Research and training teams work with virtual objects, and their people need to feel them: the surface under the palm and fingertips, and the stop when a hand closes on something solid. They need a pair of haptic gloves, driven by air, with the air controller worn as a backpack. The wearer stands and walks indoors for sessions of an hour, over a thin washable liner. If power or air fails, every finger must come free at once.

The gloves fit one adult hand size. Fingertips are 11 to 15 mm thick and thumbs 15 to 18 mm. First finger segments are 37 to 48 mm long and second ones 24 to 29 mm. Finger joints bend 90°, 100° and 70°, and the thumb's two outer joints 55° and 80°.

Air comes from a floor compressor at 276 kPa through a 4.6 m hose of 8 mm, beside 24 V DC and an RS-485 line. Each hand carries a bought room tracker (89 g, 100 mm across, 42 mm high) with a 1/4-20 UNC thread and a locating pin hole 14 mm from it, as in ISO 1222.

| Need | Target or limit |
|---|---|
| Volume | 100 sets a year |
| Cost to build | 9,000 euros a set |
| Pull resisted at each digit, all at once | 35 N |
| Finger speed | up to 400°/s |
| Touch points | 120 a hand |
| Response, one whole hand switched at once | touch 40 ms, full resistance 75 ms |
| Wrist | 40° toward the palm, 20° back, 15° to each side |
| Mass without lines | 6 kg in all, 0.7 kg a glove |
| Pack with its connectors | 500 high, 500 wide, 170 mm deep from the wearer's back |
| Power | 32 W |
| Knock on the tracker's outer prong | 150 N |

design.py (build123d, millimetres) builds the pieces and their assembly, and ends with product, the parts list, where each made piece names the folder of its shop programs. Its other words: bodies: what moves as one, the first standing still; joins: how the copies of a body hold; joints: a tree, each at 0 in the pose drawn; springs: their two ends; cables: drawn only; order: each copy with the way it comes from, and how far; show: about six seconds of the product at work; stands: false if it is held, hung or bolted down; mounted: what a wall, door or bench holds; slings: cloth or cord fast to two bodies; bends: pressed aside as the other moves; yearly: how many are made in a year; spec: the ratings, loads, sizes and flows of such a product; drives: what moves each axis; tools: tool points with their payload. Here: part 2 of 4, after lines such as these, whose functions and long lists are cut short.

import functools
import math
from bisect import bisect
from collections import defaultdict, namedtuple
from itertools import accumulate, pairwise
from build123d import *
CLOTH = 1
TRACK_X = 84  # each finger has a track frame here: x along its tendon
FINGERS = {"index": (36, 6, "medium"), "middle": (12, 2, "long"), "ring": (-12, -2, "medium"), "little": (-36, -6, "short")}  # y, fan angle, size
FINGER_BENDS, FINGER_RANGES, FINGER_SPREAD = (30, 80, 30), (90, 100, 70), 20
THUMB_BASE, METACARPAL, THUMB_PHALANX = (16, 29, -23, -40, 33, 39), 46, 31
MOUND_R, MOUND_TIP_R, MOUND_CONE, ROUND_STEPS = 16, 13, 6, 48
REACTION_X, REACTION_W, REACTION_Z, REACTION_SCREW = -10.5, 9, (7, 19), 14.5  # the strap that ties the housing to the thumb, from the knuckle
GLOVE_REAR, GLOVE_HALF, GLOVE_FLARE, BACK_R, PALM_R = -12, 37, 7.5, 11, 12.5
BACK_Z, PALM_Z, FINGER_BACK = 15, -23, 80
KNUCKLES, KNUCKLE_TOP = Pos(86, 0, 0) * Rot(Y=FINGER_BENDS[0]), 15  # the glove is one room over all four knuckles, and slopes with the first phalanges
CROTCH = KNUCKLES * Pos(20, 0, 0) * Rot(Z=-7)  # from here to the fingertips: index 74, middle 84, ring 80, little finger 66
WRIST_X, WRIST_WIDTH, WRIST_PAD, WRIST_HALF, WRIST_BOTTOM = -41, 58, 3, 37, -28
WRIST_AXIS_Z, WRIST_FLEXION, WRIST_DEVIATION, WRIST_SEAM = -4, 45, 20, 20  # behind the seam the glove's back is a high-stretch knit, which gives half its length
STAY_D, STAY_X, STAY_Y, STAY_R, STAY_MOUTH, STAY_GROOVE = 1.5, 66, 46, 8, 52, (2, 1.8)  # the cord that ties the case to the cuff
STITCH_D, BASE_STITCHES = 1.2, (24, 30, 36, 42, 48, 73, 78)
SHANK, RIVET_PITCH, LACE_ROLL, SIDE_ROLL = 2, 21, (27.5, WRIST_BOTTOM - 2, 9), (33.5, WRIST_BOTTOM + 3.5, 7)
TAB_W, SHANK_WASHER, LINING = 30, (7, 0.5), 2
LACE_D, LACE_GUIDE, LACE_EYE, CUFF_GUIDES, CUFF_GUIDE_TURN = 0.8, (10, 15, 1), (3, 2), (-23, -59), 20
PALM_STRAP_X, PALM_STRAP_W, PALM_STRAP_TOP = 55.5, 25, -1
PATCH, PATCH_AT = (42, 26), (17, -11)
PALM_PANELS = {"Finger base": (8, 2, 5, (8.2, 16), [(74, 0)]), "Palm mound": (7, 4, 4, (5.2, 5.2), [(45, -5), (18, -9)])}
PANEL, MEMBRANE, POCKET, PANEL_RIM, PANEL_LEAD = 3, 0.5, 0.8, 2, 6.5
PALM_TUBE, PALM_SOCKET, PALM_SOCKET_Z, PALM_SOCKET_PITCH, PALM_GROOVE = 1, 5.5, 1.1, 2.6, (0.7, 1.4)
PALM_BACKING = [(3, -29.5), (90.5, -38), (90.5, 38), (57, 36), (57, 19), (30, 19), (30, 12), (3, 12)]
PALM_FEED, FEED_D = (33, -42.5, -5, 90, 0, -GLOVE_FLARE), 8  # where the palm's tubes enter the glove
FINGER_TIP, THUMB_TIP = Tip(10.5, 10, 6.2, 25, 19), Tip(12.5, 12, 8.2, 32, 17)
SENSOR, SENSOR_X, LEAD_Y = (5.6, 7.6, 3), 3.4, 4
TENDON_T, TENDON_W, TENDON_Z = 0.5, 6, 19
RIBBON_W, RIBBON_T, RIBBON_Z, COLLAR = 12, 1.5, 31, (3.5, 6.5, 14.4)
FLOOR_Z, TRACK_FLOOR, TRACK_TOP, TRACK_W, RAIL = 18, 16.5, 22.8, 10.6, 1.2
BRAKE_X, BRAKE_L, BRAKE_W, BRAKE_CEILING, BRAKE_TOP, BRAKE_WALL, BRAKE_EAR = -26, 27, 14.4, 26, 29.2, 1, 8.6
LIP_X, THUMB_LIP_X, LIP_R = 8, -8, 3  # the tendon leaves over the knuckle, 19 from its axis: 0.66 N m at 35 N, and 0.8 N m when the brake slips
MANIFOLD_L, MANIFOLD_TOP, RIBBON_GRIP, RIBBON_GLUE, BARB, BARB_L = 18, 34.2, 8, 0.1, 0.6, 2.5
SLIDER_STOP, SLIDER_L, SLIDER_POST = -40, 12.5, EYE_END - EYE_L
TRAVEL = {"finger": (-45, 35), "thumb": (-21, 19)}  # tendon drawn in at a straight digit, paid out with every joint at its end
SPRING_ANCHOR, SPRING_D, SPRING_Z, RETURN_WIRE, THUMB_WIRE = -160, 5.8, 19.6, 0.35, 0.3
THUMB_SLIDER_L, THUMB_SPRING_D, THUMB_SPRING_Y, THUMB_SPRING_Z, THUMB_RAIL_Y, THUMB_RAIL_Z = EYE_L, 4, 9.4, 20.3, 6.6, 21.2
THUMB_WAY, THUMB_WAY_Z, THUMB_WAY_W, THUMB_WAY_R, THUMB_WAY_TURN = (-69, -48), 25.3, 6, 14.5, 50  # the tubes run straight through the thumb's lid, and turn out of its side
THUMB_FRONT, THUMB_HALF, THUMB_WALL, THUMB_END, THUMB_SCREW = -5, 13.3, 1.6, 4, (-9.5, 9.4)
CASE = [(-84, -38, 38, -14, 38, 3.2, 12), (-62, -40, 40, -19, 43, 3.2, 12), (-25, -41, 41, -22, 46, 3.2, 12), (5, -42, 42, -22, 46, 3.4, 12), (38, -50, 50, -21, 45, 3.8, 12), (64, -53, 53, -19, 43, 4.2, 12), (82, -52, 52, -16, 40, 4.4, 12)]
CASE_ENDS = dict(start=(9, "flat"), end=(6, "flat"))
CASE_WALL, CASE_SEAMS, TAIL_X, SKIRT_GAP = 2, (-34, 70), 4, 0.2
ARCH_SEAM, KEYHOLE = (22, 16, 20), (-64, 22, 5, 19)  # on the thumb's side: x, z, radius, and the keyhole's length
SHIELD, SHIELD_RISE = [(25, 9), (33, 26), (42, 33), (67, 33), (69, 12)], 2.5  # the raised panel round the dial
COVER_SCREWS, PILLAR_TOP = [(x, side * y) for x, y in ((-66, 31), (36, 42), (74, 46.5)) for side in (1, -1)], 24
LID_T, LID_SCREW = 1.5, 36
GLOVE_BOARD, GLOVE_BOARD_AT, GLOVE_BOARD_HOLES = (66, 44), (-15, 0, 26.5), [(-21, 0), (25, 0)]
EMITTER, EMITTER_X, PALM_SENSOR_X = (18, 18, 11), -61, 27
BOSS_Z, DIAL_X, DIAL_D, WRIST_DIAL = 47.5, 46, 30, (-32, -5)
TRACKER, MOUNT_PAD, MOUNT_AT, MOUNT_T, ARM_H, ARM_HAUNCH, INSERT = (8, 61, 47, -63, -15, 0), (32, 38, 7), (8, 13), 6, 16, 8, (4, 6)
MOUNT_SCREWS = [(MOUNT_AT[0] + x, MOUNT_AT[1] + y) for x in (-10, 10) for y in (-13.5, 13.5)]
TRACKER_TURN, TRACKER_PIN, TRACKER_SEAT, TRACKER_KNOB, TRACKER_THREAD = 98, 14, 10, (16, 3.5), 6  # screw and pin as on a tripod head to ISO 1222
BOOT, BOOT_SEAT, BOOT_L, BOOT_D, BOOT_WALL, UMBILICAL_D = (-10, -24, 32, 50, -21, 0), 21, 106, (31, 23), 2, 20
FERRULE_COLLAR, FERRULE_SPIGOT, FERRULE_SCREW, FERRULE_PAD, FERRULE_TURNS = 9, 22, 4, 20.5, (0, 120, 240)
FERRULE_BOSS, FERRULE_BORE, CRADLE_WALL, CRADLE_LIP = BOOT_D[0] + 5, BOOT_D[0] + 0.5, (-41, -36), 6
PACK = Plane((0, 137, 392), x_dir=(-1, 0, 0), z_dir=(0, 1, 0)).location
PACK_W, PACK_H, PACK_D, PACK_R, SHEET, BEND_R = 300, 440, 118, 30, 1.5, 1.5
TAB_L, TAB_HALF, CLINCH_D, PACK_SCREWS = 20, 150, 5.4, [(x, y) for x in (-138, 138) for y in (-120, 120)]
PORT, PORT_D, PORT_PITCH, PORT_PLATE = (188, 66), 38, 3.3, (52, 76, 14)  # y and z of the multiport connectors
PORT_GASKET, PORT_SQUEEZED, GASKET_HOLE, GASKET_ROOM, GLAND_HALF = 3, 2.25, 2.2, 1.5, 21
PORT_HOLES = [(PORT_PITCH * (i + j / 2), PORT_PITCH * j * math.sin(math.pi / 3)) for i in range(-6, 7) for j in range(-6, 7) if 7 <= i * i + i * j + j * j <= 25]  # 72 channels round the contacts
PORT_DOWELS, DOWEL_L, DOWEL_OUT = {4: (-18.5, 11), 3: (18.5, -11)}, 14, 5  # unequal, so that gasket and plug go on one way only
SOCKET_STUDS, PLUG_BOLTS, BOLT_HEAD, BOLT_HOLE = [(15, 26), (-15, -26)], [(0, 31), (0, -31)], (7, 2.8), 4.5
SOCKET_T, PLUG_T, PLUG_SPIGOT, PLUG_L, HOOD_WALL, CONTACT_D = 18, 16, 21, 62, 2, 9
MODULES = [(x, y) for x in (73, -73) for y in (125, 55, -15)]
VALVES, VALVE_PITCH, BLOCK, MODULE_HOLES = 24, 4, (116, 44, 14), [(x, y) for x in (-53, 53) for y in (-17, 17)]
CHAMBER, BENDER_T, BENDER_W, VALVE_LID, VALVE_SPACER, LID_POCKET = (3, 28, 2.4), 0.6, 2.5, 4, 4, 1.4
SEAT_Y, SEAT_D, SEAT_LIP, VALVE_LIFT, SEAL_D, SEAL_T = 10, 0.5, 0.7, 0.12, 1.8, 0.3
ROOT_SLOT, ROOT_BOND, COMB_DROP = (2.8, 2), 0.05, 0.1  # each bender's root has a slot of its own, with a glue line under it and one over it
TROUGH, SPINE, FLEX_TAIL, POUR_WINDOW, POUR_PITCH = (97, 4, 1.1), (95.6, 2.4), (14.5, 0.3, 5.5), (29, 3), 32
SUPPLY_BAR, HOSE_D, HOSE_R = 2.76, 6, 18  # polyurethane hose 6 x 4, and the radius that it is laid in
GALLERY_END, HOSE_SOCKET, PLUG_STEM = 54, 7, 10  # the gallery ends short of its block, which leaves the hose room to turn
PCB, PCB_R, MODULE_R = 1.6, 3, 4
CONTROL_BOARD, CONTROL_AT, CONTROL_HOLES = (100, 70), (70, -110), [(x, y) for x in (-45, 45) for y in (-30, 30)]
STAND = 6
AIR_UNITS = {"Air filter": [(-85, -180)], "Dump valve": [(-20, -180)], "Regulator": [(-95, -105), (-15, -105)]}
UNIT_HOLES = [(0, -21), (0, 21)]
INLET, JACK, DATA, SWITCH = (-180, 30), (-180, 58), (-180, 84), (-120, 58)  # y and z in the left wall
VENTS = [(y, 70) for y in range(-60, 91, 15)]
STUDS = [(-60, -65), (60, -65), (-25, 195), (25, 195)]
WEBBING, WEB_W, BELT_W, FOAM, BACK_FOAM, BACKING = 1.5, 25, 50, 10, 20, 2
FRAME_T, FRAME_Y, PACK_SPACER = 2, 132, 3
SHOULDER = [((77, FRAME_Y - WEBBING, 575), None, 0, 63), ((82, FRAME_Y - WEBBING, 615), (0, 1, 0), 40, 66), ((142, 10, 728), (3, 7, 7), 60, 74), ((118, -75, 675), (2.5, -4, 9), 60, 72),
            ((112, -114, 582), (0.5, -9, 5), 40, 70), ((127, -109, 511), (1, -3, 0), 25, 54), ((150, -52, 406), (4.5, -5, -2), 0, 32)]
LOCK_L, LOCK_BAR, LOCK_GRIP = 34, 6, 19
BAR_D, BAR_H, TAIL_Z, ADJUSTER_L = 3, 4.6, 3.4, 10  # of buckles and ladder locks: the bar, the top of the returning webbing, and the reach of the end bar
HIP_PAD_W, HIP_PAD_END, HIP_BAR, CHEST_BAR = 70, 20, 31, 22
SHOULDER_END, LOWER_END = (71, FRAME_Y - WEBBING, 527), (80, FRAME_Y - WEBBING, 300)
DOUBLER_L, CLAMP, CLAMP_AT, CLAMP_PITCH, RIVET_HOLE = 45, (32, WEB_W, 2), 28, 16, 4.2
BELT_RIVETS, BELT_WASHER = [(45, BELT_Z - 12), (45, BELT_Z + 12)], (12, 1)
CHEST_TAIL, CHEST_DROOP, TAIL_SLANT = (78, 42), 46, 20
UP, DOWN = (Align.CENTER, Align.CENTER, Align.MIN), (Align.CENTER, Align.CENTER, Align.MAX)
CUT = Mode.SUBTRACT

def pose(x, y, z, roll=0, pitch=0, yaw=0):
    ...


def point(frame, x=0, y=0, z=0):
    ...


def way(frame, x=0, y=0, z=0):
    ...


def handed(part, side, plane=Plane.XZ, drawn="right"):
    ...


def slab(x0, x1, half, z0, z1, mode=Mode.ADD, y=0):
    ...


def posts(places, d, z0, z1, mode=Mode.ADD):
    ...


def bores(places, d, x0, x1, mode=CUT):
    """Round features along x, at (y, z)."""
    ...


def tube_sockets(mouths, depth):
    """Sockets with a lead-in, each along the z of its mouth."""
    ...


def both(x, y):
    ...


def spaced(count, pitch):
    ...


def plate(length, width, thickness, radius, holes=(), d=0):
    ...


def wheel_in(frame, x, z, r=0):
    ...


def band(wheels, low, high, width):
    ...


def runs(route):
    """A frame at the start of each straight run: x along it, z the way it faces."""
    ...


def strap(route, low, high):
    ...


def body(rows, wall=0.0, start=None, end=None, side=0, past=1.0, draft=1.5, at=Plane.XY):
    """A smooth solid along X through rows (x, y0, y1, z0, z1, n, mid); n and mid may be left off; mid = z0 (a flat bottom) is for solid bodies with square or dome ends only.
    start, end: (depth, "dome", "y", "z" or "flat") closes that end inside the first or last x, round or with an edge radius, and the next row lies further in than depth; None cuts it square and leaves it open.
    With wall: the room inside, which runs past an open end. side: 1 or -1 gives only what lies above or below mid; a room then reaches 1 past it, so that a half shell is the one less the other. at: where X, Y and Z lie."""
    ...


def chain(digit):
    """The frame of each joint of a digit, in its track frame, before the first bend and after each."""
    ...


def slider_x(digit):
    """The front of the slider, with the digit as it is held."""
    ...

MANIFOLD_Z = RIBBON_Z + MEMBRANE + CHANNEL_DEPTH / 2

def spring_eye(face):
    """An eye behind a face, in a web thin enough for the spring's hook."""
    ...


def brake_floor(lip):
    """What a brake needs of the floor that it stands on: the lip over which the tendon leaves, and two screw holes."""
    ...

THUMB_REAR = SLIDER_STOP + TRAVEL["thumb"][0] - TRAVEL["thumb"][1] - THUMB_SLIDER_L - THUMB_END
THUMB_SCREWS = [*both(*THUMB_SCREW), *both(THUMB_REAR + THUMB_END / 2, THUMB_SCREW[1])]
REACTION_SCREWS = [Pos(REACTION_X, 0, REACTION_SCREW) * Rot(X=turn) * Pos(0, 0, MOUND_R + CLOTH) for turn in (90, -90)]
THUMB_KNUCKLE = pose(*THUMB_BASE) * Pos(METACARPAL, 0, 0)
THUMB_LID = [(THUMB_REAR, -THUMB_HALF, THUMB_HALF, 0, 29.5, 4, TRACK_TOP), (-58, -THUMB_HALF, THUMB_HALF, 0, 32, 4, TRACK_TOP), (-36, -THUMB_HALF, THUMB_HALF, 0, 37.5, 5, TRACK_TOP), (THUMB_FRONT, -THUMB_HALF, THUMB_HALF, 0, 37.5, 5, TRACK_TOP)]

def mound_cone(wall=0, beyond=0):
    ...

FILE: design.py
def make_thumb_housing():
    inside = THUMB_HALF - THUMB_WALL
    with BuildPart() as part:
        slab(THUMB_REAR, THUMB_FRONT, THUMB_HALF, BACK_Z, TRACK_TOP)
        slab(-40, -16, 6, BACK_Z - 14, BACK_Z)  # saddle
        with Locations(chain("thumb")[0][0]):
            slab(REACTION_X - REACTION_W / 2, REACTION_X + REACTION_W / 2, MOUND_R, REACTION_Z[0], REACTION_Z[1] + 3)  # cheeks for the reaction strap
            with Locations(*REACTION_SCREWS):
                posts([(0, 0)], 1.6, -8.5, 0, CUT)
            add(mound_cone(), mode=CUT)
            bores([(0, 0)], 2 * MOUND_R, -METACARPAL, -MOUND_CONE)
        with BuildSketch(Plane.YZ.offset(THUMB_REAR)):  # bevels, which clear the main case as the thumb spreads
            for s in (1, -1):
                Polygon(*[(s * y, z) for y, z in ((6, BACK_Z), (THUMB_HALF, BACK_Z), (THUMB_HALF, BACK_Z + 2.4))][::s], align=None)
        extrude(amount=SLIDER_STOP - THUMB_REAR, mode=CUT)
        slab(SLIDER_STOP, THUMB_FRONT - THUMB_WALL, inside, FLOOR_Z, TRACK_TOP, CUT)
        slab(THUMB_REAR + THUMB_END, SLIDER_STOP, inside, FLOOR_Z, TRACK_TOP, CUT)
        slab(THUMB_REAR + THUMB_END, SLIDER_STOP, THUMB_RAIL_Y, TRACK_FLOOR, FLOOR_Z, CUT)
        for y in (THUMB_RAIL_Y, -THUMB_RAIL_Y):  # each spring lies in a channel between rail, floor, wall and lid
            slab(THUMB_REAR + THUMB_END, SLIDER_STOP, 0.5, TRACK_FLOOR, THUMB_RAIL_Z, y=y)
        slab(THUMB_LIP_X, THUMB_FRONT, TENDON_W / 2 + 1, FLOOR_Z, TRACK_TOP, CUT)
        brake_floor(THUMB_LIP_X)
        posts(both(*THUMB_SCREW), 5, FLOOR_Z, TRACK_TOP)
        posts(THUMB_SCREWS, 1.25, BACK_Z, TRACK_TOP, CUT)
    return part.part


def thumb_way(s):
    """A frame at the end of the bend to one side, x along the way out."""
    return Pos(THUMB_WAY[0], s * THUMB_WAY_R, THUMB_WAY_Z) * Rot(Z=-s * THUMB_WAY_TURN) * Pos(0, -s * THUMB_WAY_R, 0) * Rot(Z=180)


def make_thumb_lid():
    """It has a way out to each side, for the right hand and the left. The ways are open below, so that it goes on last, over the tubes and the potted ribbon."""
    with BuildPart() as part:
        add(body(THUMB_LID, side=1, draft=0))
        with BuildSketch(Plane.XY.offset(TRACK_TOP)):
            with Locations((BRAKE_X - 2.6, 0)):
                Rectangle(THUMB_FRONT - THUMB_WALL - BRAKE_X + 2.6, 2 * BRAKE_EAR + 5, align=(Align.MIN, Align.CENTER))
            with Locations(*both(*THUMB_SCREW)):
                Rectangle(5.4, 5.4, mode=CUT)
        extrude(amount=BRAKE_TOP + 0.3 - TRACK_TOP, mode=CUT)
        slab(SLIDER_STOP, BRAKE_X + BRAKE_L / 2 + 0.3, RIBBON_W / 2 + 1.8, TRACK_TOP, MANIFOLD_TOP + 0.3, CUT)
        slab(SLIDER_STOP, THUMB_FRONT, RIBBON_W / 2 + 0.5, TRACK_TOP, RIBBON_Z + 2.6, CUT)
        slab(THUMB_WAY[1], SLIDER_STOP, RIBBON_W / 2 + 1.8, TRACK_TOP, MANIFOLD_Z + 0.4, CUT)  # the tubes fan out here
        slab(SLIDER_STOP - 4, BRAKE_X + BRAKE_L / 2 + 2, BRAKE_EAR + 0.4, BRAKE_TOP - 0.5, BRAKE_TOP + 1.6, CUT)  # way of the sensor lead
        for s in (1, -1):
            mouth = point(thumb_way(s), 2 * THUMB_HALF)
            with Locations(Pos(0, 0, THUMB_WAY_Z) * Rot(X=-90)):
                add(band([(THUMB_WAY[1], 0, 0), (THUMB_WAY[0], s * THUMB_WAY_R, -s * THUMB_WAY_R), (mouth.X, mouth.Y, 0)], -THUMB_WAY_W / 2, THUMB_WAY_W / 2, THUMB_WAY_W - 0.6), mode=CUT)
        posts(THUMB_SCREWS, 1.8, TRACK_TOP, 40, CUT)
        posts(THUMB_SCREWS, 3.4, TRACK_TOP + 1.5, 40, CUT)
        for x, y in THUMB_SCREWS[2:]:  # the rear seats are open behind
            slab(THUMB_REAR, x, 1.7, TRACK_TOP + 1.5, 40, CUT, y)
    return part.part


def make_thumb_mound():
    with BuildPart() as part:
        add(mound_cone())
        add(mound_cone(CLOTH), mode=CUT)
    return part.part


@functools.cache
def thumb_root_lengths():
    """How far the thumb's root sleeve runs from the mound until it meets the glove, at even steps round it from below."""
    hand = glove_last()
    starts = [point(THUMB_KNUCKLE * Rot(X=360 * k / ROUND_STEPS), -MOUND_CONE, 0, -MOUND_R + CLOTH / 2) for k in range(ROUND_STEPS)]
    return [min((hit - start).length for hit, _ in hand.find_intersection_points(Axis(start, way(THUMB_KNUCKLE, x=-1)))) - 0.3 for start in starts]


def make_thumb_root(side):
    lengths = thumb_root_lengths()
    half = len(lengths) // 2
    with BuildPart() as palm:  # what the palm takes away
        for first in (0, half):
            sections = []
            for k in range(first, first + half + 1):
                frame, rear = Rot(X=180 * k / half), -MOUND_CONE - lengths[k % len(lengths)]
                sections.append(Face(Wire.make_polygon([point(frame, x, 0, z - MOUND_R) for x, z in ((rear, -2), (-95, -2), (-95, 3), (rear, 3))])))
            loft(sections)
    with BuildPart() as part:
        bores([(0, 0)], 2 * MOUND_R, -85, -MOUND_CONE, Mode.ADD)
        bores([(0, 0)], 2 * (MOUND_R - CLOTH), -85, -MOUND_CONE)
        add(palm.part, mode=CUT)
    return handed(part.part, side)


REACTION_STRAP = [(-MOUND_R, REACTION_Z[1], 0), (0, 0, MOUND_R), (MOUND_R, REACTION_Z[1], 0)]


def make_reaction_strap():
    """It is sewn round the thumb's root; each end is bonded on 108 mm2 of the housing's cheek, and screwed."""
    with BuildPart() as part:
        add(band(REACTION_STRAP, -CLOTH, 0, REACTION_W))
        bores([(0, REACTION_SCREW)], 2, -MOUND_R - CLOTH, MOUND_R + CLOTH)
    return part.part


# ---------------------------------------------------------------- the glove
TRACKS = {name: pose(TRACK_X, y, 0, yaw=fan) for name, (y, fan, _) in FINGERS.items()}


PALM_TOP = BACK_Z - BACK_R - 1  # the side seams
KNUCKLE_SEAM = Plane(KNUCKLES * Pos(0, 0, KNUCKLE_TOP - BACK_R - 1))
RIDGE = Plane(Axis(point(KNUCKLES, z=KNUCKLE_TOP), way(KNUCKLES, x=1)).intersect(Plane.XY.offset(BACK_Z)), z_dir=way(Rot(Y=FINGER_BENDS[0] / 2), x=1))
WEB_PLANE = Plane(CROTCH.position, x_dir=way(CROTCH, y=1), z_dir=way(CROTCH, x=1))


def wedge(rear, bottom, top, radii, wider=0):
    """The hand between its two flaring sides and under a top plane, with its long edges rounded below and above."""
    half = lambda x: GLOVE_HALF + wider / math.cos(math.radians(GLOVE_FLARE)) + (x - GLOVE_REAR) * math.tan(math.radians(GLOVE_FLARE))
    with BuildPart() as part:
        with BuildSketch(Plane.XY.offset(bottom)):
            Polygon((rear, -half(rear)), (130, -half(130)), (130, half(130)), (rear, half(rear)), align=None)
        extrude(amount=120)
        split(bisect_by=top, keep=Keep.BOTTOM)
        for pair, radius in zip((slice(2), slice(-2, None)), radii):
            fillet(part.edges().filter_by(lambda e: abs(e.tangent_at().X) > 0.5).sort_by(Axis.Z)[pair], radius)
    return part.part


def glove_last(over=0):
    return wedge(GLOVE_REAR, PALM_Z - over, Plane.XY.offset(BACK_Z + over), (PALM_R + over, BACK_R + over), over)


def knuckle_last():
    return wedge(70, 3 * PALM_Z, Plane(KNUCKLES).offset(KNUCKLE_TOP), (PALM_R, BACK_R))


def glove_skin(panel):
    """The outside of one flat-cut panel of the right glove. The palm runs up both sides, and the thumb's whole footprint is cut out of it."""
    sides, wrist = Plane.XY.offset(PALM_TOP), Plane.YZ.offset(WRIST_SEAM)
    seams = {"back": [RIDGE, -sides, -wrist], "wrist": [-sides, wrist], "knuckle": [-RIDGE, -KNUCKLE_SEAM, WEB_PLANE], "palm": [sides, KNUCKLE_SEAM, WEB_PLANE],
             "strap": [Plane.XY.offset(PALM_STRAP_TOP), -Plane.YZ.offset(PALM_STRAP_X - PALM_STRAP_W / 2), Plane.YZ.offset(PALM_STRAP_X + PALM_STRAP_W / 2)]}
    with BuildPart() as waste:
        for seam in seams[panel]:
            with Locations(seam):
                Box(400, 400, 200, align=UP)
        if panel == "palm":
            with Locations(THUMB_KNUCKLE):
                bores([(0, 0)], 2 * (MOUND_R - CLOTH), -METACARPAL - 30, 0, Mode.ADD)
            with Locations(pose(*PALM_FEED)):
                Cylinder(FEED_D / 2, 16)
    last = knuckle_last() if panel == "knuckle" else glove_last(CLOTH if panel == "strap" else 0)
    return [left for face in last.faces() if abs(face.normal_at().X) < 0.9 for left in (Sketch([face]) - waste.part).faces()]


def make_glove_panel(panel, side="right"):
    with BuildPart() as part:
        for face in glove_skin(panel):
            (extrude if face.geom_type == GeomType.PLANE else thicken)(face, -CLOTH)
    return handed(part.part, side)


def make_finger_web():
    """It closes the glove in the crotch of the fingers; the sleeves are sewn into its holes."""
    axes = [TRACKS[name] * chain(size)[0][1] for name, (_, _, size) in FINGERS.items()]
    sheet = WEB_PLANE * Face.make_rect(200, 200)
    outlines = [WEB_PLANE.to_local_coords(sheet.intersect(last).faces()[0]) for last in (glove_last(), knuckle_last())]
    with BuildPart() as part:
        with BuildSketch():
            add(outlines[0])
            add(outlines[1], mode=Mode.INTERSECT)
            with Locations(*[WEB_PLANE.to_local_coords(Axis(at.position, way(at, x=1)).intersect(WEB_PLANE)) for at in axes]):
                Circle(FINGER_TIP.sleeve + 0.05, mode=CUT)
        extrude(amount=CLOTH)
    return part.part


def make_palm_patch():
    return plate(*PATCH, CLOTH, 8)


def panel_size(name):
    columns, rows, d, (along, across), _ = PALM_PANELS[name]
    return PANEL_LEAD + (columns - 1) * along + d / 2 + PANEL_RIM, (rows - 1) * across + d + 2 * PANEL_RIM


def panel_feeds(name):
    """For each column of chambers, the place where its air comes up."""
    columns, _, _, (along, _), _ = PALM_PANELS[name]
    return [(PANEL_LEAD - panel_size(name)[0] / 2 + k * along, y) for k, y in enumerate(spaced(columns, PALM_SOCKET_PITCH))]


def panel_sockets(name, mode):
    end = -panel_size(name)[0] / 2
    bores([(y, PALM_SOCKET_Z) for _, y in panel_feeds(name)], PALM_TUBE, end, end + PALM_SOCKET, mode)


def panel_blank(name):
    """The panel with the grooves in its underside, which the backing closes."""
    wide, deep = PALM_GROOVE
    with BuildPart() as part:
        add(plate(*panel_size(name), PANEL, 2))
        for x, y in panel_feeds(name):
            slab(PALM_SOCKET - panel_size(name)[0] / 2, x + wide / 2, wide / 2, 0, deep, CUT, y)
    return part.part


def make_palm_panel(name):
    """Each column of chambers has a tube of its own, bonded 5.5 deep in a round socket at the little finger's end, from where the tubes run straight up the glove's side. The rim is only a seal."""
    _, rows, d, (_, across), _ = PALM_PANELS[name]
    with BuildPart() as part:
        add(panel_blank(name))
        panel_sockets(name, CUT)
        with BuildSketch(Plane.XY.offset(PANEL)):
            with Locations(*[(x, 0) for x, _ in panel_feeds(name)]):
                with GridLocations(0, across, 1, rows):
                    Circle(d / 2)
                Rectangle(1, (rows - 1) * across)
        extrude(amount=-POCKET, mode=CUT)
        with Locations(*panel_feeds(name)):
            Box(PALM_GROOVE[0], PALM_GROOVE[0], PANEL, align=UP, mode=CUT)
    return part.part


def make_palm_membrane(name):
    return plate(*panel_size(name), MEMBRANE, 2)


def make_palm_backing():
    """Silicone sheet with a woven ply, which holds the stitches. The three panels are bonded on it with their whole undersides. Only its hem, and the lanes between the panels, are sewn to the glove."""
    with BuildPart() as part:
        with BuildSketch() as outline:
            Polygon(*PALM_BACKING, align=None)
            fillet(outline.vertices(), 2)
        extrude(amount=MEMBRANE / 2, both=True)
    return part.part


# The cuff is drawn across the arm: x is the hand's y. Strap and tongue are sewn end to end over the wrist; the strap's other end is free, and laps over the tongue on the thumb's side.
# Only the lace draws it shut. It is 180 round as drawn, and opens to 280 when the dial lets the lace out. The case's tail lies on it, and is not fastened to it.
WRIST = Pos(WRIST_X, 0, 0) * Rot(Z=90)
WRIST_CORNER, TONGUE_CORNER = (WRIST_HALF - 18, WRIST_BOTTOM + 18, 18), (WRIST_HALF - WRIST_PAD - 16, BACK_Z - 16, 16)
WRIST_STRAP = [(0, BACK_Z, 0), (16 - WRIST_HALF, BACK_Z - 16, 16), (-WRIST_CORNER[0], *WRIST_CORNER[1:]), WRIST_CORNER, (WRIST_HALF, -8, 0)]
WRIST_TONGUE = [(WRIST_CORNER[0] - 3, WRIST_BOTTOM + WRIST_PAD, 0), (*WRIST_CORNER[:2], WRIST_CORNER[2] - WRIST_PAD), TONGUE_CORNER, (0, BACK_Z, 0)]
SHANK_RIVETS, TAB_Z = [(0, y) for y in spaced(3, RIVET_PITCH)], WRIST_BOTTOM - WEBBING


def make_wrist_strap():
    """The rivets' heads and washers lie in its holes, 0.7 below its inner face."""
    with BuildPart() as part:
        add(band(WRIST_STRAP, 0, WRIST_PAD, WRIST_WIDTH))
        posts(SHANK_RIVETS, SHANK_WASHER[0] + 1, WRIST_BOTTOM, WRIST_BOTTOM + WRIST_PAD, CUT)
    return part.part


def make_wrist_tongue():
    return band(WRIST_TONGUE, 0, WRIST_PAD, WRIST_WIDTH)


def make_cuff_lining():
    return plate(TAB_W, WRIST_WIDTH, LINING, 4)


def make_shank():
    x, z, d = LACE_ROLL
    with BuildPart() as part:
        slab(-x, x, WRIST_WIDTH / 2 - 1, TAB_Z - SHANK, WRIST_BOTTOM)
        for y in (WRIST_WIDTH / 2 - 1, 1 - WRIST_WIDTH / 2):  # beaded ends
            with Locations(Pos(0, y, TAB_Z - 1.5) * Rot(Y=90)):
                Cylinder(1.6, 2 * x)
        slab(-TAB_W / 2 - 0.3, TAB_W / 2 + 0.3, WRIST_WIDTH, TAB_Z, WRIST_BOTTOM, CUT)
        with BuildSketch(Plane.XZ):
            with Locations((x, z + 1), (-x, z + 1)):
                Circle(d / 2 + 1)
            with Locations(SIDE_ROLL[:2], (-SIDE_ROLL[0], SIDE_ROLL[1])):
                Circle(SIDE_ROLL[2] / 2)
            with Locations((WRIST_CORNER[0], WRIST_CORNER[1]), (-WRIST_CORNER[0], WRIST_CORNER[1])):
                Circle(WRIST_CORNER[2], mode=CUT)
        extrude(amount=WRIST_WIDTH / 2 + 1, both=True)
        with Locations(Pos(x, 0, z) * Rot(X=90), Pos(-x, 0, z) * Rot(X=90)):
            Cylinder(1.5, 2 * WRIST_WIDTH, mode=CUT)  # lace guides
        posts(SHANK_RIVETS, 3.2, TAB_Z - SHANK, TAB_Z, CUT)
    return part.part


def make_pull_loop():
    with BuildPart() as part:
        with BuildSketch():
            with Locations((-26, 0)):
                RectangleRounded(52, 68, 24)
                RectangleRounded(32, 44, 14, mode=CUT)
            with Locations((WRIST_WIDTH, 0)):  # the tab is box-stitched along the cuff's outside, and the shank is riveted to it
                RectangleRounded(WRIST_WIDTH + 6, TAB_W, 2, align=(Align.MAX, Align.CENTER))
            with Locations(*[(WRIST_WIDTH / 2 + x, y) for y, x in SHANK_RIVETS]):
                Circle(1.6, mode=CUT)
        extrude(amount=WEBBING)
    return part.part


def make_lace_guide():
    """A tube on a sewing flange; the lace pulls along x."""
    (x, z), width = LACE_EYE, LACE_GUIDE[1]
    with BuildPart() as part:
        slab(-LACE_GUIDE[0] / 2, x, width / 2, 0, LACE_GUIDE[2])
        fillet(part.edges().filter_by(Axis.Z).group_by(Axis.X)[0], 2)
        with Locations(Pos(x, 0, z) * Rot(X=90)):
            Cylinder(z, width)
            Cylinder(LACE_D, width, mode=CUT)
        chamfer(part.edges().filter_by(GeomType.CIRCLE).group_by(SortBy.RADIUS)[0], 0.3)
        posts([(-x, y) for y in spaced(3, 5)], STITCH_D, 0, LACE_GUIDE[2], CUT)
    return part.part


# ---------------------------------------------------------------- the main case
LID_SCREWS = [(GLOVE_BOARD_AT[0] + x, y) for x, y in GLOVE_BOARD_HOLES] + [(LID_SCREW, 0)]
BOOT_AXIS = way(pose(*BOOT), z=1)
FERRULE_AT = Plane(point(pose(*BOOT), z=BOOT_SEAT), x_dir=BOOT_AXIS.cross(BOOT_AXIS.cross(Vector(0, 0, 1))), z_dir=BOOT_AXIS).location  # x points down, into the cradle
FERRULE_SEATS = [Pos(0, 0, -FERRULE_SCREW) * Rot(Z=turn) * Rot(Y=90) * Pos(0, 0, FERRULE_PAD) for turn in FERRULE_TURNS]  # the first is in the cradle, the others in the cover
PALM_EXIT, THUMB_EXIT, EXIT_D = (24, -46, 25), (-26, 40, 30), 7
LACE_X = [PALM_STRAP_X + x for x in spaced(2, LACE_GUIDE[1] + 2)]
THUMB_LOOP = [((-67, 44, 25), (-0.5, 0.1, 0.9)), ((-64, 48, 47), (1, 0.2, 1)), ((-48, 50, 52), (1, 0.1, -0.2)), (THUMB_EXIT, (0.2, -1, -0.6))]
BOARD_TOP = GLOVE_BOARD_AT[2] + PCB + 2


def tendon_horn():
    """A channel that carries the tendon out over the knuckle."""
    root, rib = BRAKE_X + BRAKE_L / 2 + 0.5, 2
    with BuildPart() as part:
        with BuildSketch(Plane.XZ) as side:
            Polygon((root, BACK_Z), (LIP_X + LIP_R, BACK_Z), (LIP_X + LIP_R, TENDON_Z + 1.5), (root, TRACK_TOP), align=None)
            fillet(side.vertices().group_by(Axis.X)[-1], 2)
        extrude(amount=TENDON_W / 2 + 1 + rib, both=True)
        slab(root, LIP_X, TENDON_W / 2 + 1, FLOOR_Z, TRACK_TOP, CUT)
        slab(LIP_X, LIP_X + LIP_R, TENDON_W / 2 + 1, BACK_Z, TRACK_TOP, CUT)
    return part.part


def ferrule_boss(seats):
    with Locations(FERRULE_AT):
        posts([(0, 0)], FERRULE_BOSS, -BOOT_SEAT, 0)
        with Locations(*seats):
            posts([(0, 0)], 6, -5, 0)


def ferrule_bore(seats):
    with Locations(FERRULE_AT):
        posts([(0, 0)], FERRULE_BORE, -BOOT_SEAT - 4, 0, CUT)
        with Locations(*seats):
            posts([(0, 0)], 2.5, -6, 0, CUT)


def cradle_room(half, mode):
    with Locations(FERRULE_AT):
        slab(CRADLE_LIP if mode == Mode.INTERSECT else 0, 45, half, -BOOT_SEAT - 4, 1, mode)


def ferrule_cradle():
    """The lower part of the umbilical's boss stands on the base, so that the glove is plumbed and tested open."""
    outer, inner = CRADLE_WALL
    with BuildPart() as part:
        ferrule_boss(FERRULE_SEATS[:1])
        slab(-40, 10, (inner - outer) / 2, BACK_Z, BOOT[2], y=(inner + outer) / 2)
        slab(-40, 10, -inner, 0, 60, CUT)
        cradle_room(FERRULE_BORE / 2 - 0.4, Mode.INTERSECT)
        ferrule_bore(FERRULE_SEATS[:1])
    return part.part


STAY_PATH = [(STAY_MOUTH - STAY_R, -STAY_Y, 0), (STAY_X - STAY_R, STAY_R - STAY_Y, STAY_R), (STAY_X - STAY_R, STAY_Y - STAY_R, STAY_R), (STAY_MOUTH - STAY_R, STAY_Y, 0)]  # in plan


def lane(x):
    """Halfway between the tracks of the index and the middle finger."""
    return sum(y - (TRACK_X - x) * math.tan(math.radians(fan)) for y, fan, _ in (FINGERS["index"], FINGERS["middle"])) / 2


@functools.cache
def case_base():
    rear, (wide, deep) = slider_x("finger") + TRAVEL["finger"][0] - SLIDER_L, STAY_GROOVE
    with BuildPart() as part:
        slab(-100, 100, 60, BACK_Z, FLOOR_Z)
        add(body(CASE, CASE_WALL + 0.4, side=1, draft=0, **CASE_ENDS), mode=Mode.INTERSECT)
        with Locations(*TRACKS.values()):
            slab(rear - RAIL, SLIDER_STOP, TRACK_W / 2 + RAIL, FLOOR_Z, TRACK_TOP)
            slab(SPRING_ANCHOR - 4, rear, SPRING_D / 2 + 0.5 + RAIL, FLOOR_Z, TRACK_TOP)
            add(tendon_horn())
        add(ferrule_cradle())
        for y in (STAY_Y - 0.5, 0.5 - STAY_Y):  # the stay runs through a tunnel at each corner, and across in a groove, which three ribs bridge
            slab(STAY_MOUTH, STAY_X, 3.3, BACK_Z - 1.4, BACK_Z, y=y)
        for y in spaced(3, lane(STAY_X)):
            slab(STAY_X - 4.5, STAY_X + 4.5, 2, FLOOR_Z, TRACK_TOP, y=y)
        with Locations(Pos(0, 0, BACK_Z + deep / 2) * Rot(X=-90)):
            add(band(STAY_PATH, -wide / 2, wide / 2, deep), mode=CUT)
        posts(LID_SCREWS, 5, FLOOR_Z, TRACK_TOP)
        posts(COVER_SCREWS, 5.6, FLOOR_Z, PILLAR_TOP)
        with Locations(*TRACKS.values()):
            slab(rear, SLIDER_STOP, TRACK_W / 2, TRACK_FLOOR, TRACK_TOP, CUT)
            slab(SPRING_ANCHOR, rear, SPRING_D / 2 + 0.5, TRACK_FLOOR, TRACK_TOP, CUT)
            spring_eye(SPRING_ANCHOR)
            brake_floor(LIP_X)
        posts(LID_SCREWS, 1.6, BACK_Z, TRACK_TOP, CUT)
        posts(COVER_SCREWS, 1.75, BACK_Z, PILLAR_TOP, CUT)
        posts([at for x in BASE_STITCHES for at in both(x, lane(x))], STITCH_D, BACK_Z, FLOOR_Z, CUT)
    return part.part


def make_case_base(side):
    return handed(case_base(), side)


def make_track_lid():
    top, front = TRACK_TOP + LID_T, TRACK_X + SLIDER_STOP - 1
    with BuildPart() as part:
        with BuildSketch(Plane.XY.offset(TRACK_TOP)):
            Polygon((-77, -24.5), (front, -37.5), (front, 37.5), (-77, 24.5), align=None)
        extrude(amount=LID_T)
        posts(LID_SCREWS[:2], 5, top, GLOVE_BOARD_AT[2])
        for x, size, high in ((EMITTER_X, EMITTER, 4), (PALM_SENSOR_X, SENSOR, 2)):  # keyed pockets
            slab(x - size[0] / 2 - 1.2, x + size[0] / 2 + 1.2, size[1] / 2 + 1.2, top, top + high)
            slab(x - size[0] / 2 - 0.15, x + size[0] / 2 + 0.15, size[1] / 2 + 0.15, top, top + high, CUT)
        posts(LID_SCREWS, 2.2, TRACK_TOP, GLOVE_BOARD_AT[2], CUT)
    return part.part

@functools.cache
def case_cover():
    skin, (x, z, r, length) = body(CASE, side=1, draft=0, **CASE_ENDS), KEYHOLE
    with BuildPart() as seam:
        with BuildSketch(Plane.XZ.offset(-30)):
            with Locations(ARCH_SEAM[:2]):
                Circle(ARCH_SEAM[2] + 0.5)
                Circle(ARCH_SEAM[2] - 0.5, mode=CUT)
            with Locations((x, z)):
                Circle(r)
                Polygon((0, 0), (length, -r), (length, 2 * r), align=None)
                Circle(r / 2, mode=CUT)
        extrude(amount=-30)
        for x in CASE_SEAMS:
            slab(x - 0.5, x + 0.5, 60, 0, 60)
        add(body(CASE, 0.6, side=1, draft=0, **CASE_ENDS), mode=CUT)
    with BuildPart() as shield:
        with BuildSketch(Plane.XY.offset(RIBBON_Z)) as outline:
            Polygon(*[(x, -y) for x, y in SHIELD], *SHIELD[::-1], align=None)
            fillet(outline.vertices(), 3)
        extrude(amount=BOSS_Z - RIBBON_Z)
        add(Pos(0, 0, SHIELD_RISE) * skin, mode=Mode.INTERSECT)
        with Locations((DIAL_X, 0, BOSS_Z)):
            Cone(DIAL_D / 2 + 8, DIAL_D / 2 + 1, 7, align=DOWN)
        for x in LACE_X:
            slab(x - LACE_D, x + LACE_D, 60, RIBBON_Z, BOSS_Z, CUT)
        posts([(DIAL_X, 0)], DIAL_D, RIBBON_Z, BOSS_Z)
    with BuildPart() as wells:
        posts(COVER_SCREWS, 7.2, PILLAR_TOP, 50)
        add(body(CASE, CASE_WALL / 2, side=1, draft=0, **CASE_ENDS), mode=Mode.INTERSECT)
    with BuildPart() as part:
        add(skin)
        add(seam.part, mode=CUT)
        add(shield.part)
        ferrule_boss(FERRULE_SEATS[1:])
        add(body(CASE, CASE_WALL, side=1, draft=0, **CASE_ENDS), mode=CUT)
        add(wells.part)
        with Locations((*MOUNT_AT, BOSS_Z - MOUNT_PAD[2])):
            add(plate(*MOUNT_PAD, 5))
        ferrule_bore(FERRULE_SEATS[1:])
        cradle_room(FERRULE_BORE / 2, CUT)  # every way out is open below, so that the cover goes on and lifts off over umbilical, tendons, ribbons and tubes
        with Locations(*TRACKS.values()):
            slab(-13, 6, RIBBON_W / 2 + 0.7, CASE[0][6] - 1, MANIFOLD_TOP + 0.1, CUT)
        slab(CASE_SEAMS[1], TRACK_X, 47, CASE[0][6] - 1, BACK_Z + SKIRT_GAP, CUT)  # the glove passes under the front wall
        slab(CASE[0][0] - 1, TAIL_X, 60, CASE[0][6] - 1, BACK_Z + SKIRT_GAP, CUT)  # the tail swings over the cuff
        posts(COVER_SCREWS, 2.5, PILLAR_TOP, 50, CUT)
        posts(COVER_SCREWS, 4.8, PILLAR_TOP + 2, 50, CUT)
        posts(MOUNT_SCREWS, INSERT[0], RIBBON_Z, BOSS_Z, CUT)
        for x, y, z in (PALM_EXIT, THUMB_EXIT):
            with Locations(Pos(x, y, z) * Rot(X=90)):
                Cylinder(EXIT_D / 2, 12, mode=CUT)
            slab(x - EXIT_D / 2, x + EXIT_D / 2, 6, CASE[0][6] - 1, z, CUT, y)
    return part.part


def make_case_cover(side):
    return handed(case_cover(), side)


MOUNT_SEAT = BOSS_Z + MOUNT_T - 1.5


def make_tracker_mount(side):
    """The tracker stands on a locating pin and a 1/4-20 UNC camera screw, which is tightened before the mount goes on the cover.
    A knock of 150 N on the outer horn pulls each inner M3 screw with 200 N, a quarter of what its insert holds, and stresses the arm with 19 MPa of 48."""
    tracker, (x, y), (width, length, _) = pose(*TRACKER), MOUNT_AT, MOUNT_PAD
    heel, toe = y - length / 2, y + length / 2
    with BuildPart() as part:
        with BuildSketch(Plane.YZ.offset(x)):
            Polygon((heel, BOSS_Z), (toe + ARM_HAUNCH, BOSS_Z), (TRACKER[1], BOSS_Z - ARM_HAUNCH), (TRACKER[1], BOSS_Z + ARM_H), (toe, BOSS_Z + ARM_H), (heel, BOSS_Z + MOUNT_T), align=None)
        extrude(amount=width / 2, both=True)
        fillet(part.edges().filter_by(Axis.Z).group_by(Axis.Y)[0], 5)
        split(bisect_by=Plane(tracker), keep=Keep.BOTTOM)
        with Locations(tracker):
            posts([(0, 0)], 32, -TRACKER_SEAT, 0)
            slab(-20, 20, 4, -12, 0, CUT, 13)  # a flat, which clears the thumb's housing
            posts([(0, 0)], 6.8, -12, 0, CUT)
            posts([(0, 0)], TRACKER_KNOB[0] + 1, -TRACKER_SEAT - 4 * TRACKER_KNOB[1], -TRACKER_SEAT, CUT)
            posts([tuple(point(Rot(Z=TRACKER_TURN), -TRACKER_PIN))[:2]], 4.4, 0, 3)
        posts(MOUNT_SCREWS, 3.4, BOSS_Z, MOUNT_SEAT, CUT)
        posts(MOUNT_SCREWS, 6.5, MOUNT_SEAT, BOSS_Z + ARM_H, CUT)
    return handed(part.part, side)


def boot_body(wall):
    with BuildPart() as part:
        with BuildSketch(Plane.XZ):
            Polygon((0, 0), (BOOT_D[0] / 2 - wall, 0), (BOOT_D[0] / 2 - wall, 25), (BOOT_D[1] / 2 - wall, BOOT_L), (0, BOOT_L), align=None)
        revolve(axis=Axis.Z)
    return part.part


def make_umbilical_boot():
    """It keeps the umbilical from kinking at the ferrule; its lip is 1 under the sleeve."""
    with BuildPart() as part:
        add(boot_body(0))
        add(boot_body(BOOT_WALL), mode=CUT)
    return part.part


def make_ferrule():
    """Sleeve, tubes and lead are potted in it, and the potting keys into two grooves. Three screws pass the umbilical's pull on to the case."""
    with BuildPart() as part:
        posts([(0, 0)], BOOT_D[0], -FERRULE_COLLAR, 0)
        posts([(0, 0)], BOOT_D[0] - 2 * BOOT_WALL - 0.1, 0, FERRULE_SPIGOT)
        Hole(UMBILICAL_D / 2 + 0.5)
        chamfer(part.edges().group_by(Axis.Z)[0] + part.edges().group_by(Axis.Z)[-1], 0.8)
        for z in (4, 12):
            posts([(0, 0)], UMBILICAL_D + 3, z, z + 4, CUT)
        with Locations(*FERRULE_SEATS):
            posts([(0, 0)], 1.75, -12, 0, CUT)
    return part.part


def make_glove_board():
    return plate(*GLOVE_BOARD, PCB, PCB_R, GLOVE_BOARD_HOLES, 2.2)


# ---------------------------------------------------------------- the pack
WALLS = {"right": Plane((PACK_W / 2, 0, 0), x_dir=(0, 1, 0), z_dir=(1, 0, 0)).location, "left": Plane((-PACK_W / 2, 0, 0), x_dir=(0, -1, 0), z_dir=(-1, 0, 0)).location}
STANDOFFS = {12: [(x + u, y + v) for x, y in MODULES for u, v in MODULE_HOLES],
             STAND: [(CONTROL_AT[0] + u, CONTROL_AT[1] + v) for u, v in CONTROL_HOLES] + [(x + u, y + v) for places in AIR_UNITS.values() for x, y in places for u, v in UNIT_HOLES]}


def in_wall(side, y, z):
    return WALLS[side] * Pos(y if side == "right" else -y, z, 0)


def gasket_outline(room=0, s=1):
    Circle(PORT_D / 2 + room)
    with Locations(*[(s * x, y) for x, y in PORT_DOWELS.values()]):
        Circle(4 + room)


def port_openings(side):
    s = 1 if side == "right" else -1
    with BuildSketch() as openings:
        gasket_outline(GASKET_ROOM, s)
        for places, d in ((SOCKET_STUDS, 4), (PLUG_BOLTS, BOLT_HOLE)):  # the studs are pressed in, and the bolts pass clear
            with Locations(*[(s * x, y) for x, y in places]):
                Circle(d / 2)
    return openings.sketch


def chassis_wall(side):
    """The outline and openings of a side wall, in the pack's y and z."""
    low, high = BEND_R + SHEET, PACK_D - BEND_R - SHEET
    with BuildSketch() as wall:
        with Locations((0, low)):
            Rectangle(PACK_H, PACK_D - low, align=(Align.CENTER, Align.MIN))
        fillet(wall.vertices().group_by(Axis.Y)[-1], PACK_R)
        with Locations((0, high)):
            Rectangle(2 * TAB_HALF + 4, low, align=(Align.CENTER, Align.MIN), mode=CUT)
        with Locations((TAB_HALF + 1, high), (-TAB_HALF - 1, high)):
            SlotCenterToCenter(4, 2, rotation=90, mode=CUT)  # bend reliefs
        with Locations(PORT):
            add(port_openings(side), mode=CUT)
        with Locations(*VENTS):
            SlotOverall(40, 4, rotation=90, mode=CUT)
        if side == "left":
            for at, d in ((INLET, 14.2), (JACK, 8.2), (DATA, 12.2)):
                with Locations(at):
                    Circle(d / 2, mode=CUT)
            with Locations(SWITCH):
                Rectangle(19.1, 12.8, mode=CUT)
    return wall.sketch


def chassis_floor():
    with BuildSketch() as floor:
        Rectangle(PACK_W - 2 * (BEND_R + SHEET), PACK_H)
        with Locations(*STANDOFFS[12], *STANDOFFS[STAND]):
            Circle(2.1, mode=CUT)
        with Locations(*STUDS):
            Circle(2, mode=CUT)
    return floor.sketch


def make_chassis():
    x, r = PACK_W / 2 - BEND_R - SHEET, BEND_R + SHEET
    with BuildPart() as part:
        extrude(chassis_floor(), amount=SHEET)
        for side, s in (("right", 1), ("left", -1)):
            extrude(Plane.YZ.offset(s * PACK_W / 2) * chassis_wall(side), amount=SHEET, dir=(-s, 0, 0))
            for z, half, quarter in ((r, PACK_H / 2, Align.MAX), (PACK_D - r, TAB_HALF, Align.MIN)):
                with BuildSketch(Plane.XZ):
                    with Locations((s * x, z)):
                        Circle(r)
                        Circle(BEND_R, mode=CUT)
                        Rectangle(r, r, align=(Align.MIN if s > 0 else Align.MAX, quarter), mode=Mode.INTERSECT)
                extrude(amount=half, both=True)
            slab(*sorted((s * x, s * (PACK_W / 2 - TAB_L))), TAB_HALF, PACK_D - SHEET, PACK_D)
        posts(PACK_SCREWS, CLINCH_D, PACK_D - SHEET, PACK_D, CUT)
    return part.part


# The cover is drawn across the pack: x is the pack's y.
COVER_PATH = [(-PACK_H / 2, 0, 0), (PACK_R - PACK_H / 2, PACK_D - PACK_R, -PACK_R), (PACK_H / 2 - PACK_R, PACK_D - PACK_R, -PACK_R), (PACK_H / 2, 0, 0)]
COVER_VENTS = [(x, y) for x in spaced(7, 10) for y in (-70, 0, 70)]


def cover_openings():
    with BuildSketch() as openings:
        with Locations(*[(y, x) for x, y in PACK_SCREWS]):
            Circle(2.25)
        with Locations(*[(x - 125, y) for x, y in COVER_VENTS]):
            SlotOverall(50, 4, rotation=90)
    return openings.sketch


def make_pack_cover():
    with BuildPart() as part:
        add(band(COVER_PATH, 0, SHEET, PACK_W))
        extrude(Plane.XY.offset(PACK_D) * cover_openings(), amount=SHEET, mode=CUT)
    return part.part


VALVE_X = spaced(VALVES, VALVE_PITCH)
CHAMBER_Y, GALLERY_Z = -CHAMBER[1] / 2, 7
COMB_Z, TROUGH_Y = -COMB_DROP - BENDER_T, CHAMBER_Y - ROOT_SLOT[1] - TROUGH[1] / 2
ROOT_BED, SUPPLY_LIP, EXHAUST_LIP = ROOT_BOND - COMB_Z, SEAL_T - COMB_Z, SEAL_T + VALVE_LIFT - COMB_DROP  # from the face between block and lid


def nozzles(lip, foot):
    with Locations(*[Pos(x, SEAT_Y, lip) * Rot(X=180 * (foot < lip)) for x in VALVE_X]):
        Cone(SEAT_LIP / 2, 1.2, abs(foot - lip), align=UP)


def comb_bed(mode):
    """The trough of the comb's spine and the slots of its roots, under the block's face."""
    slab(-TROUGH[0] / 2, TROUGH[0] / 2, TROUGH[1] / 2, -TROUGH[2], 0, mode, TROUGH_Y)
    with Locations(*[(x, CHAMBER_Y - ROOT_SLOT[1] / 2, 0) for x in VALVE_X]):
        Box(*ROOT_SLOT, ROOT_BED, align=DOWN, mode=mode)


def make_valve_block():
    """24 chambers. A bender with a rubber pad on each face lies between the supply nozzle below and the exhaust nozzle in the lid; the chamber feeds one channel tube.
    Driven to 0 V it presses on the supply nozzle, and the channel is vented; at 24 V it shuts the exhaust. Without power it lies slack, and is sure to be clear of the exhaust only once the supply is vented: 250 kPa can lift it 0.16.
    A brake's bender has 0.5 of stroke: 0.25 is preload (0.15 N, against 0.096 N of 250 kPa on the whole lip), 0.12 lift, and 0.13 presses the exhaust shut.
    A tactor's has 0.32: 0.11 is preload (0.066 N, against 0.024 N of 62 kPa), 0.12 lift, and 0.09 is for the exhaust. Face, root slots and lips are skimmed in one set-up."""
    floor, boss = BLOCK[2] - CHAMBER[2], HOSE_D / 2 + 1.1
    with BuildPart() as part:
        with Locations((0, 0, floor - 1.4)):
            add(plate(*BLOCK[:2], BLOCK[2] - floor + 1.4, MODULE_R))
        posts(MODULE_HOLES, 7.6, 0, floor)
        slab(-GALLERY_END, GALLERY_END, boss, GALLERY_Z - boss, floor, y=SEAT_Y)
        slab(VALVE_X[0] - 2, VALVE_X[-1] + 2, 4.5, GALLERY_Z - 2, floor, y=-SEAT_Y - 2.5)
        posts(MODULE_HOLES, 4.6, 0, BLOCK[2], CUT)
        with BuildSketch(Plane.XY.offset(BLOCK[2])):
            with Locations(*[(x, 0) for x in VALVE_X]):
                Rectangle(*CHAMBER[:2])
        extrude(amount=-CHAMBER[2], mode=CUT)
        with Locations((0, 0, BLOCK[2])):
            comb_bed(CUT)
        nozzles(BLOCK[2] - SUPPLY_LIP, floor)
        posts([(x, SEAT_Y) for x in VALVE_X], SEAT_D, GALLERY_Z, BLOCK[2], CUT)
        bores([(SEAT_Y, GALLERY_Z)], HOSE_D - 1, -GALLERY_END, GALLERY_END)  # supply gallery
        for x in (-GALLERY_END, GALLERY_END - HOSE_SOCKET):  # a hose or plug is bonded into each end
            bores([(SEAT_Y, GALLERY_Z)], HOSE_D + 0.1, x, x + HOSE_SOCKET)
        posts([(x, -SEAT_Y) for x in VALVE_X], 1.2, GALLERY_Z, floor, CUT)
        outlets = [Pos(x, -SEAT_Y - 7, GALLERY_Z) * Rot(X=-90) for x in VALVE_X]
        tube_sockets(outlets, 5.5)
        with Locations(*outlets):
            Cylinder(0.55, 8, align=UP, mode=CUT)
    return part.part


def make_bender_comb():
    """Three-wire benders: the outer electrodes lie at 0 and 24 V, and the middle one is driven between them.
    Stiffness x stroke squared is 0.076 of C V squared for the tactors' comb (1.4 uF a finger), and 0.079 for the brakes' (3.3 uF)."""
    with BuildPart() as part:
        with Locations((0, TROUGH_Y, 0)):
            Box(*SPINE, BENDER_T, align=UP)
            Box(*FLEX_TAIL, align=UP)
        with Locations(*[(x, TROUGH_Y, 0) for x in VALVE_X]):
            Box(BENDER_W, SEAT_Y + BENDER_W - TROUGH_Y, BENDER_T, align=(Align.CENTER, Align.MIN, Align.MIN))
        posts([(x, SEAT_Y) for x in VALVE_X], SEAL_D, -SEAL_T, BENDER_T + SEAL_T)
    return part.part


def make_comb_potting():
    """The comb is bedded in its slots with the lid off and its pads on the supply lips (a tactors' comb on a 0.05 foil), so the glue line takes up the bed's error.
    With the lid bonded, the trough is filled through its windows. The epoxy wicks round each root as far as the chamber: it clamps the bender, and parts each chamber from the next."""
    with BuildPart() as part:
        comb_bed(Mode.ADD)
        slab(-TROUGH[0] / 2, TROUGH[0] / 2, TROUGH[1] / 2, 0, LID_POCKET, y=TROUGH_Y)
        with Locations((0, 0, COMB_Z)):
            add(make_bender_comb(), mode=CUT)
    return part.part


def make_valve_lid():
    with BuildPart() as part:
        add(plate(*BLOCK[:2], VALVE_LID, MODULE_R))
        posts(MODULE_HOLES, 7, VALVE_LID, VALVE_LID + VALVE_SPACER)
        with BuildSketch():
            with Locations(*[(x, 0) for x in VALVE_X]):
                Rectangle(*CHAMBER[:2])
            with Locations((0, TROUGH_Y)):
                Rectangle(*TROUGH[:2])
        extrude(amount=LID_POCKET, mode=CUT)
        with Locations(*[(x, TROUGH_Y, 0) for x in spaced(3, POUR_PITCH)]):
            Box(*POUR_WINDOW, VALVE_LID, align=UP, mode=CUT)
        nozzles(EXHAUST_LIP, LID_POCKET)
        posts([(x, SEAT_Y) for x in VALVE_X], SEAT_D, 0, VALVE_LID, CUT)
        posts(MODULE_HOLES, 3.4, 0, VALVE_LID + VALVE_SPACER, CUT)
    return part.part


def make_driver_board():
    return plate(*BLOCK[:2], PCB, MODULE_R, MODULE_HOLES, 3.2)


def make_control_board():
    return plate(*CONTROL_BOARD, PCB, PCB_R, CONTROL_HOLES, 3.2)


def port_plate(z0, z1, studs):
    with Locations((0, 0, z0)):
        add(plate(*PORT_PLATE[:2], z1 - z0, PORT_PLATE[2], studs, BOLT_HOLE))


def port_bores(z0, z1):
    posts(PORT_HOLES, 1.1, z0, z1, CUT)
    posts([(0, 0)], CONTACT_D + 0.1, z0, z1, CUT)


SOCKET_BACK = -SHEET - SOCKET_T


def make_port_socket():
    """It stays in the pack on two studs of its own. The plug's bolts are seated in its back, so that the gasket's force doesn't pass through the wall. Face and gland are milled in one set-up."""
    with BuildPart() as part:
        port_plate(SOCKET_BACK, -SHEET, SOCKET_STUDS + PLUG_BOLTS)
        slab(-PORT_PLATE[0] / 2, PORT_PLATE[0] / 2, GLAND_HALF, -PORT_SQUEEZED, 0, CUT)
        with BuildSketch(Plane.XY.offset(SOCKET_BACK)):
            with Locations(*PLUG_BOLTS):
                RegularPolygon(BOLT_HEAD[0] / 2 + 0.15, 6, major_radius=False)
        extrude(amount=BOLT_HEAD[1], mode=CUT)
        port_bores(SOCKET_BACK, 0)
        tube_sockets([Pos(x, y, SOCKET_BACK) for x, y in PORT_HOLES], 6)
        for d, at in PORT_DOWELS.items():
            posts([at], d + 0.1, DOWEL_OUT - DOWEL_L, 0, CUT)
    return part.part


def make_port_gasket():
    """Silicone of 55 Shore A. The pack's wall stops the plug at 0.75 of squeeze, give or take 0.33 for sheet, wall and gland; the bow of plug and socket takes a seventh of it.
    That leaves 13 to 29 %, and 0.39 MPa or more against 0.25 of brake air, for 280 N a nut. The holes stay wider than the bores. Spare holes, open to the air, lie between the brakes' and the tactors'."""
    with BuildPart() as part:
        with BuildSketch():
            gasket_outline()
        extrude(amount=PORT_GASKET)
        posts(PORT_HOLES, GASKET_HOLE, 0, PORT_GASKET, CUT)
        posts([(0, 0)], CONTACT_D + 2, 0, PORT_GASKET, CUT)
        for d, at in PORT_DOWELS.items():
            posts([at], d, 0, PORT_GASKET, CUT)
    return part.part


def make_port_plug():
    """The tubes are bonded in and leak-tested in the open, before the hood slides down over them."""
    with BuildPart() as part:
        port_plate(0, PLUG_T, PLUG_BOLTS)
        posts([(0, 0)], PORT_D - 0.2, PLUG_T, PLUG_SPIGOT)
        port_bores(0, PLUG_SPIGOT)
        tube_sockets([Pos(x, y, PLUG_SPIGOT) * Rot(X=180) for x, y in PORT_HOLES], 6)
        for d, at in PORT_DOWELS.items():
            posts([at], d + 0.2, 0, DOWEL_OUT + 1, CUT)
    return part.part


def make_port_hood():
    """The umbilical is potted in the cone, which takes its pull."""
    wide, narrow = PORT_D / 2, UMBILICAL_D / 2 + 0.3
    with BuildPart() as part:
        with BuildSketch(Plane.XZ):
            Polygon((wide, PLUG_T), (wide + HOOD_WALL, PLUG_T), (wide + HOOD_WALL, PLUG_SPIGOT + 1), (narrow + HOOD_WALL, PLUG_L), (narrow, PLUG_L), (wide, PLUG_SPIGOT + 1), align=None)
        revolve(axis=Axis.Z)
    return part.part


# ---------------------------------------------------------------- the harness
FRAME = Plane((0, FRAME_Y, 0), x_dir=(1, 0, 0), z_dir=(0, -1, 0)).location  # the frame's front face: x across, y up
FRAME_STUDS = [(-x, PACK.position.Z + y) for x, y in STUDS]
PAD_END = Plane(SHOULDER[-1][0], x_dir=runs(SHOULDER)[-1].x_dir, z_dir=runs(SHOULDER)[-1].z_dir).location
LOCK_AT = PAD_END * Pos(3, 0, 0)


def threaded(bar, width):
    """The corners of a strap that comes along the x of an adjuster, goes up round its bar, and returns on itself under the end bar, which pinches it under load."""
    r = BAR_D / 2 + WEBBING
    peak = 2 * r + (BAR_H - BAR_D) + r * math.sqrt(2) + 0.05
    return [(point(bar, -r), way(bar, z=1), r, width), (point(bar, -r, 0, peak), way(bar, x=1), r, width), (point(bar, peak - TAIL_Z - r, 0, TAIL_Z), way(bar, -1, 0, -1), WEBBING, width)]


def stitched(bar, width):
    """A fixed end: round the bar, and stitched to itself."""
    return [*threaded(bar, width), (point(bar, 24, 0, TAIL_Z), way(bar, z=-1), 0, width)]


def hanging(bar, width, reach, length, droop):
    """A free end: round the bar, back for its reach, and folded over so that it hangs at its droop."""
    rise, crease = 3 * WEBBING + 0.2, Rot(Z=-droop / 2)
    fold = bar * Pos(reach, 0, TAIL_Z)
    over = fold * crease * Pos(rise / math.tan(math.radians(droop / 2)), 0, rise) * crease
    return [*threaded(bar, width), (fold.position, way(bar, z=-1), WEBBING, width), (over.position, way(fold * crease, y=1), WEBBING, width), (point(over, length), way(bar, z=1), TAIL_SLANT, width)]


GRIP_AT = LOCK_AT * Pos(LOCK_GRIP, 0, 0)
LOWER_STRAP = [(LOWER_END, None, 0, WEB_W), ((150, FRAME_Y - WEBBING, 309), (0, 1, 0), 12, WEB_W), ((186, 70, 322), (8, 5, -3), 25, WEB_W), (point(GRIP_AT, 40), (9, 2, -6), 12, WEB_W),
               *threaded(GRIP_AT, WEB_W), (point(GRIP_AT, 35, 0, TAIL_Z), way(GRIP_AT, z=-1), 10, WEB_W), ((162, -63, 280), (-8, 5, -3), 30, WEB_W), ((168, -77, 10), (-9, 3, 0), 0, WEB_W)]
SHOULDER_WEBBING = [(SHOULDER_END, None, 0, WEB_W), *((*row[:3], WEB_W) for row in SHOULDER[1:-1]), *stitched(LOCK_AT * Pos(LOCK_BAR, 0, 0) * Rot(Z=180), WEB_W)]
LIFTER_AT = runs(SHOULDER)[2].location * Pos(45, 0, WEBBING)
CLAMPS = {name: runs(route)[0].location * Pos(CLAMP_AT, 0, 0) * Rot(X=180) for name, route in (("shoulder", SHOULDER_WEBBING), ("lower", LOWER_STRAP))}  # z toward the wearer
CLAMP_RIVETS = [(x, 0) for x in spaced(2, CLAMP_PITCH)]
FRAME_RIVETS = {"belt": BELT_RIVETS, **{name: [wheel_in(clamp, x, 0)[:2] for x, _ in CLAMP_RIVETS] for name, clamp in CLAMPS.items()}}


def either(places):
    return [(s * x, y) for x, y in places for s in (1, -1)]


def rivet_holes(name):
    with Locations(FRAME):
        posts(FRAME_RIVETS[name], RIVET_HOLE, -1, 3, CUT)


def make_back_frame():
    with BuildPart() as part:
        with BuildSketch() as outline:
            Polygon((-95, 195), (95, 195), (135, 280), (135, 330), (105, 400), (112, 600), (-112, 600), (-105, 400), (-135, 330), (-135, 280), align=None)
            fillet(outline.vertices(), 20)
            with Locations((0, 455)):
                RectangleRounded(140, 130, 25, mode=CUT)
            with Locations(*FRAME_STUDS):
                Circle(2.25, mode=CUT)
            with Locations(*either([at for places in FRAME_RIVETS.values() for at in places])):
                Circle(RIVET_HOLE / 2, mode=CUT)
        extrude(amount=-FRAME_T)
    return part.part


def make_back_pad():
    with BuildPart() as part:
        with BuildSketch() as outline:
            Polygon((-85, 345), (85, 345), (102, 400), (105, 525), (-105, 525), (-102, 400), align=None)
            fillet(outline.vertices(), 20)
        extrude(amount=BACK_FOAM)  # keeps the thumb nuts off the wearer's back
    return part.part


def make_lumbar_pad():
    return plate(130, HIP_PAD_W, FOAM, 15)


PAD_LAYERS = {"cover": (SHOULDER, -CLOTH, 0), "foam": (SHOULDER, -CLOTH - FOAM, -CLOTH),
              "backing": ([(*row[:3], row[3] + 3) for row in SHOULDER], -CLOTH - FOAM - BACKING, -CLOTH - FOAM)}


def make_shoulder_pad(side, layer):
    return handed(strap(*PAD_LAYERS[layer]), side, Plane.YZ, "left")


def make_harness_strap(side, route, rivets=None):
    with BuildPart() as part:
        add(strap(route, 0, WEBBING))
        if rivets:
            rivet_holes(rivets)
    return handed(part.part, side, Plane.YZ, "left")
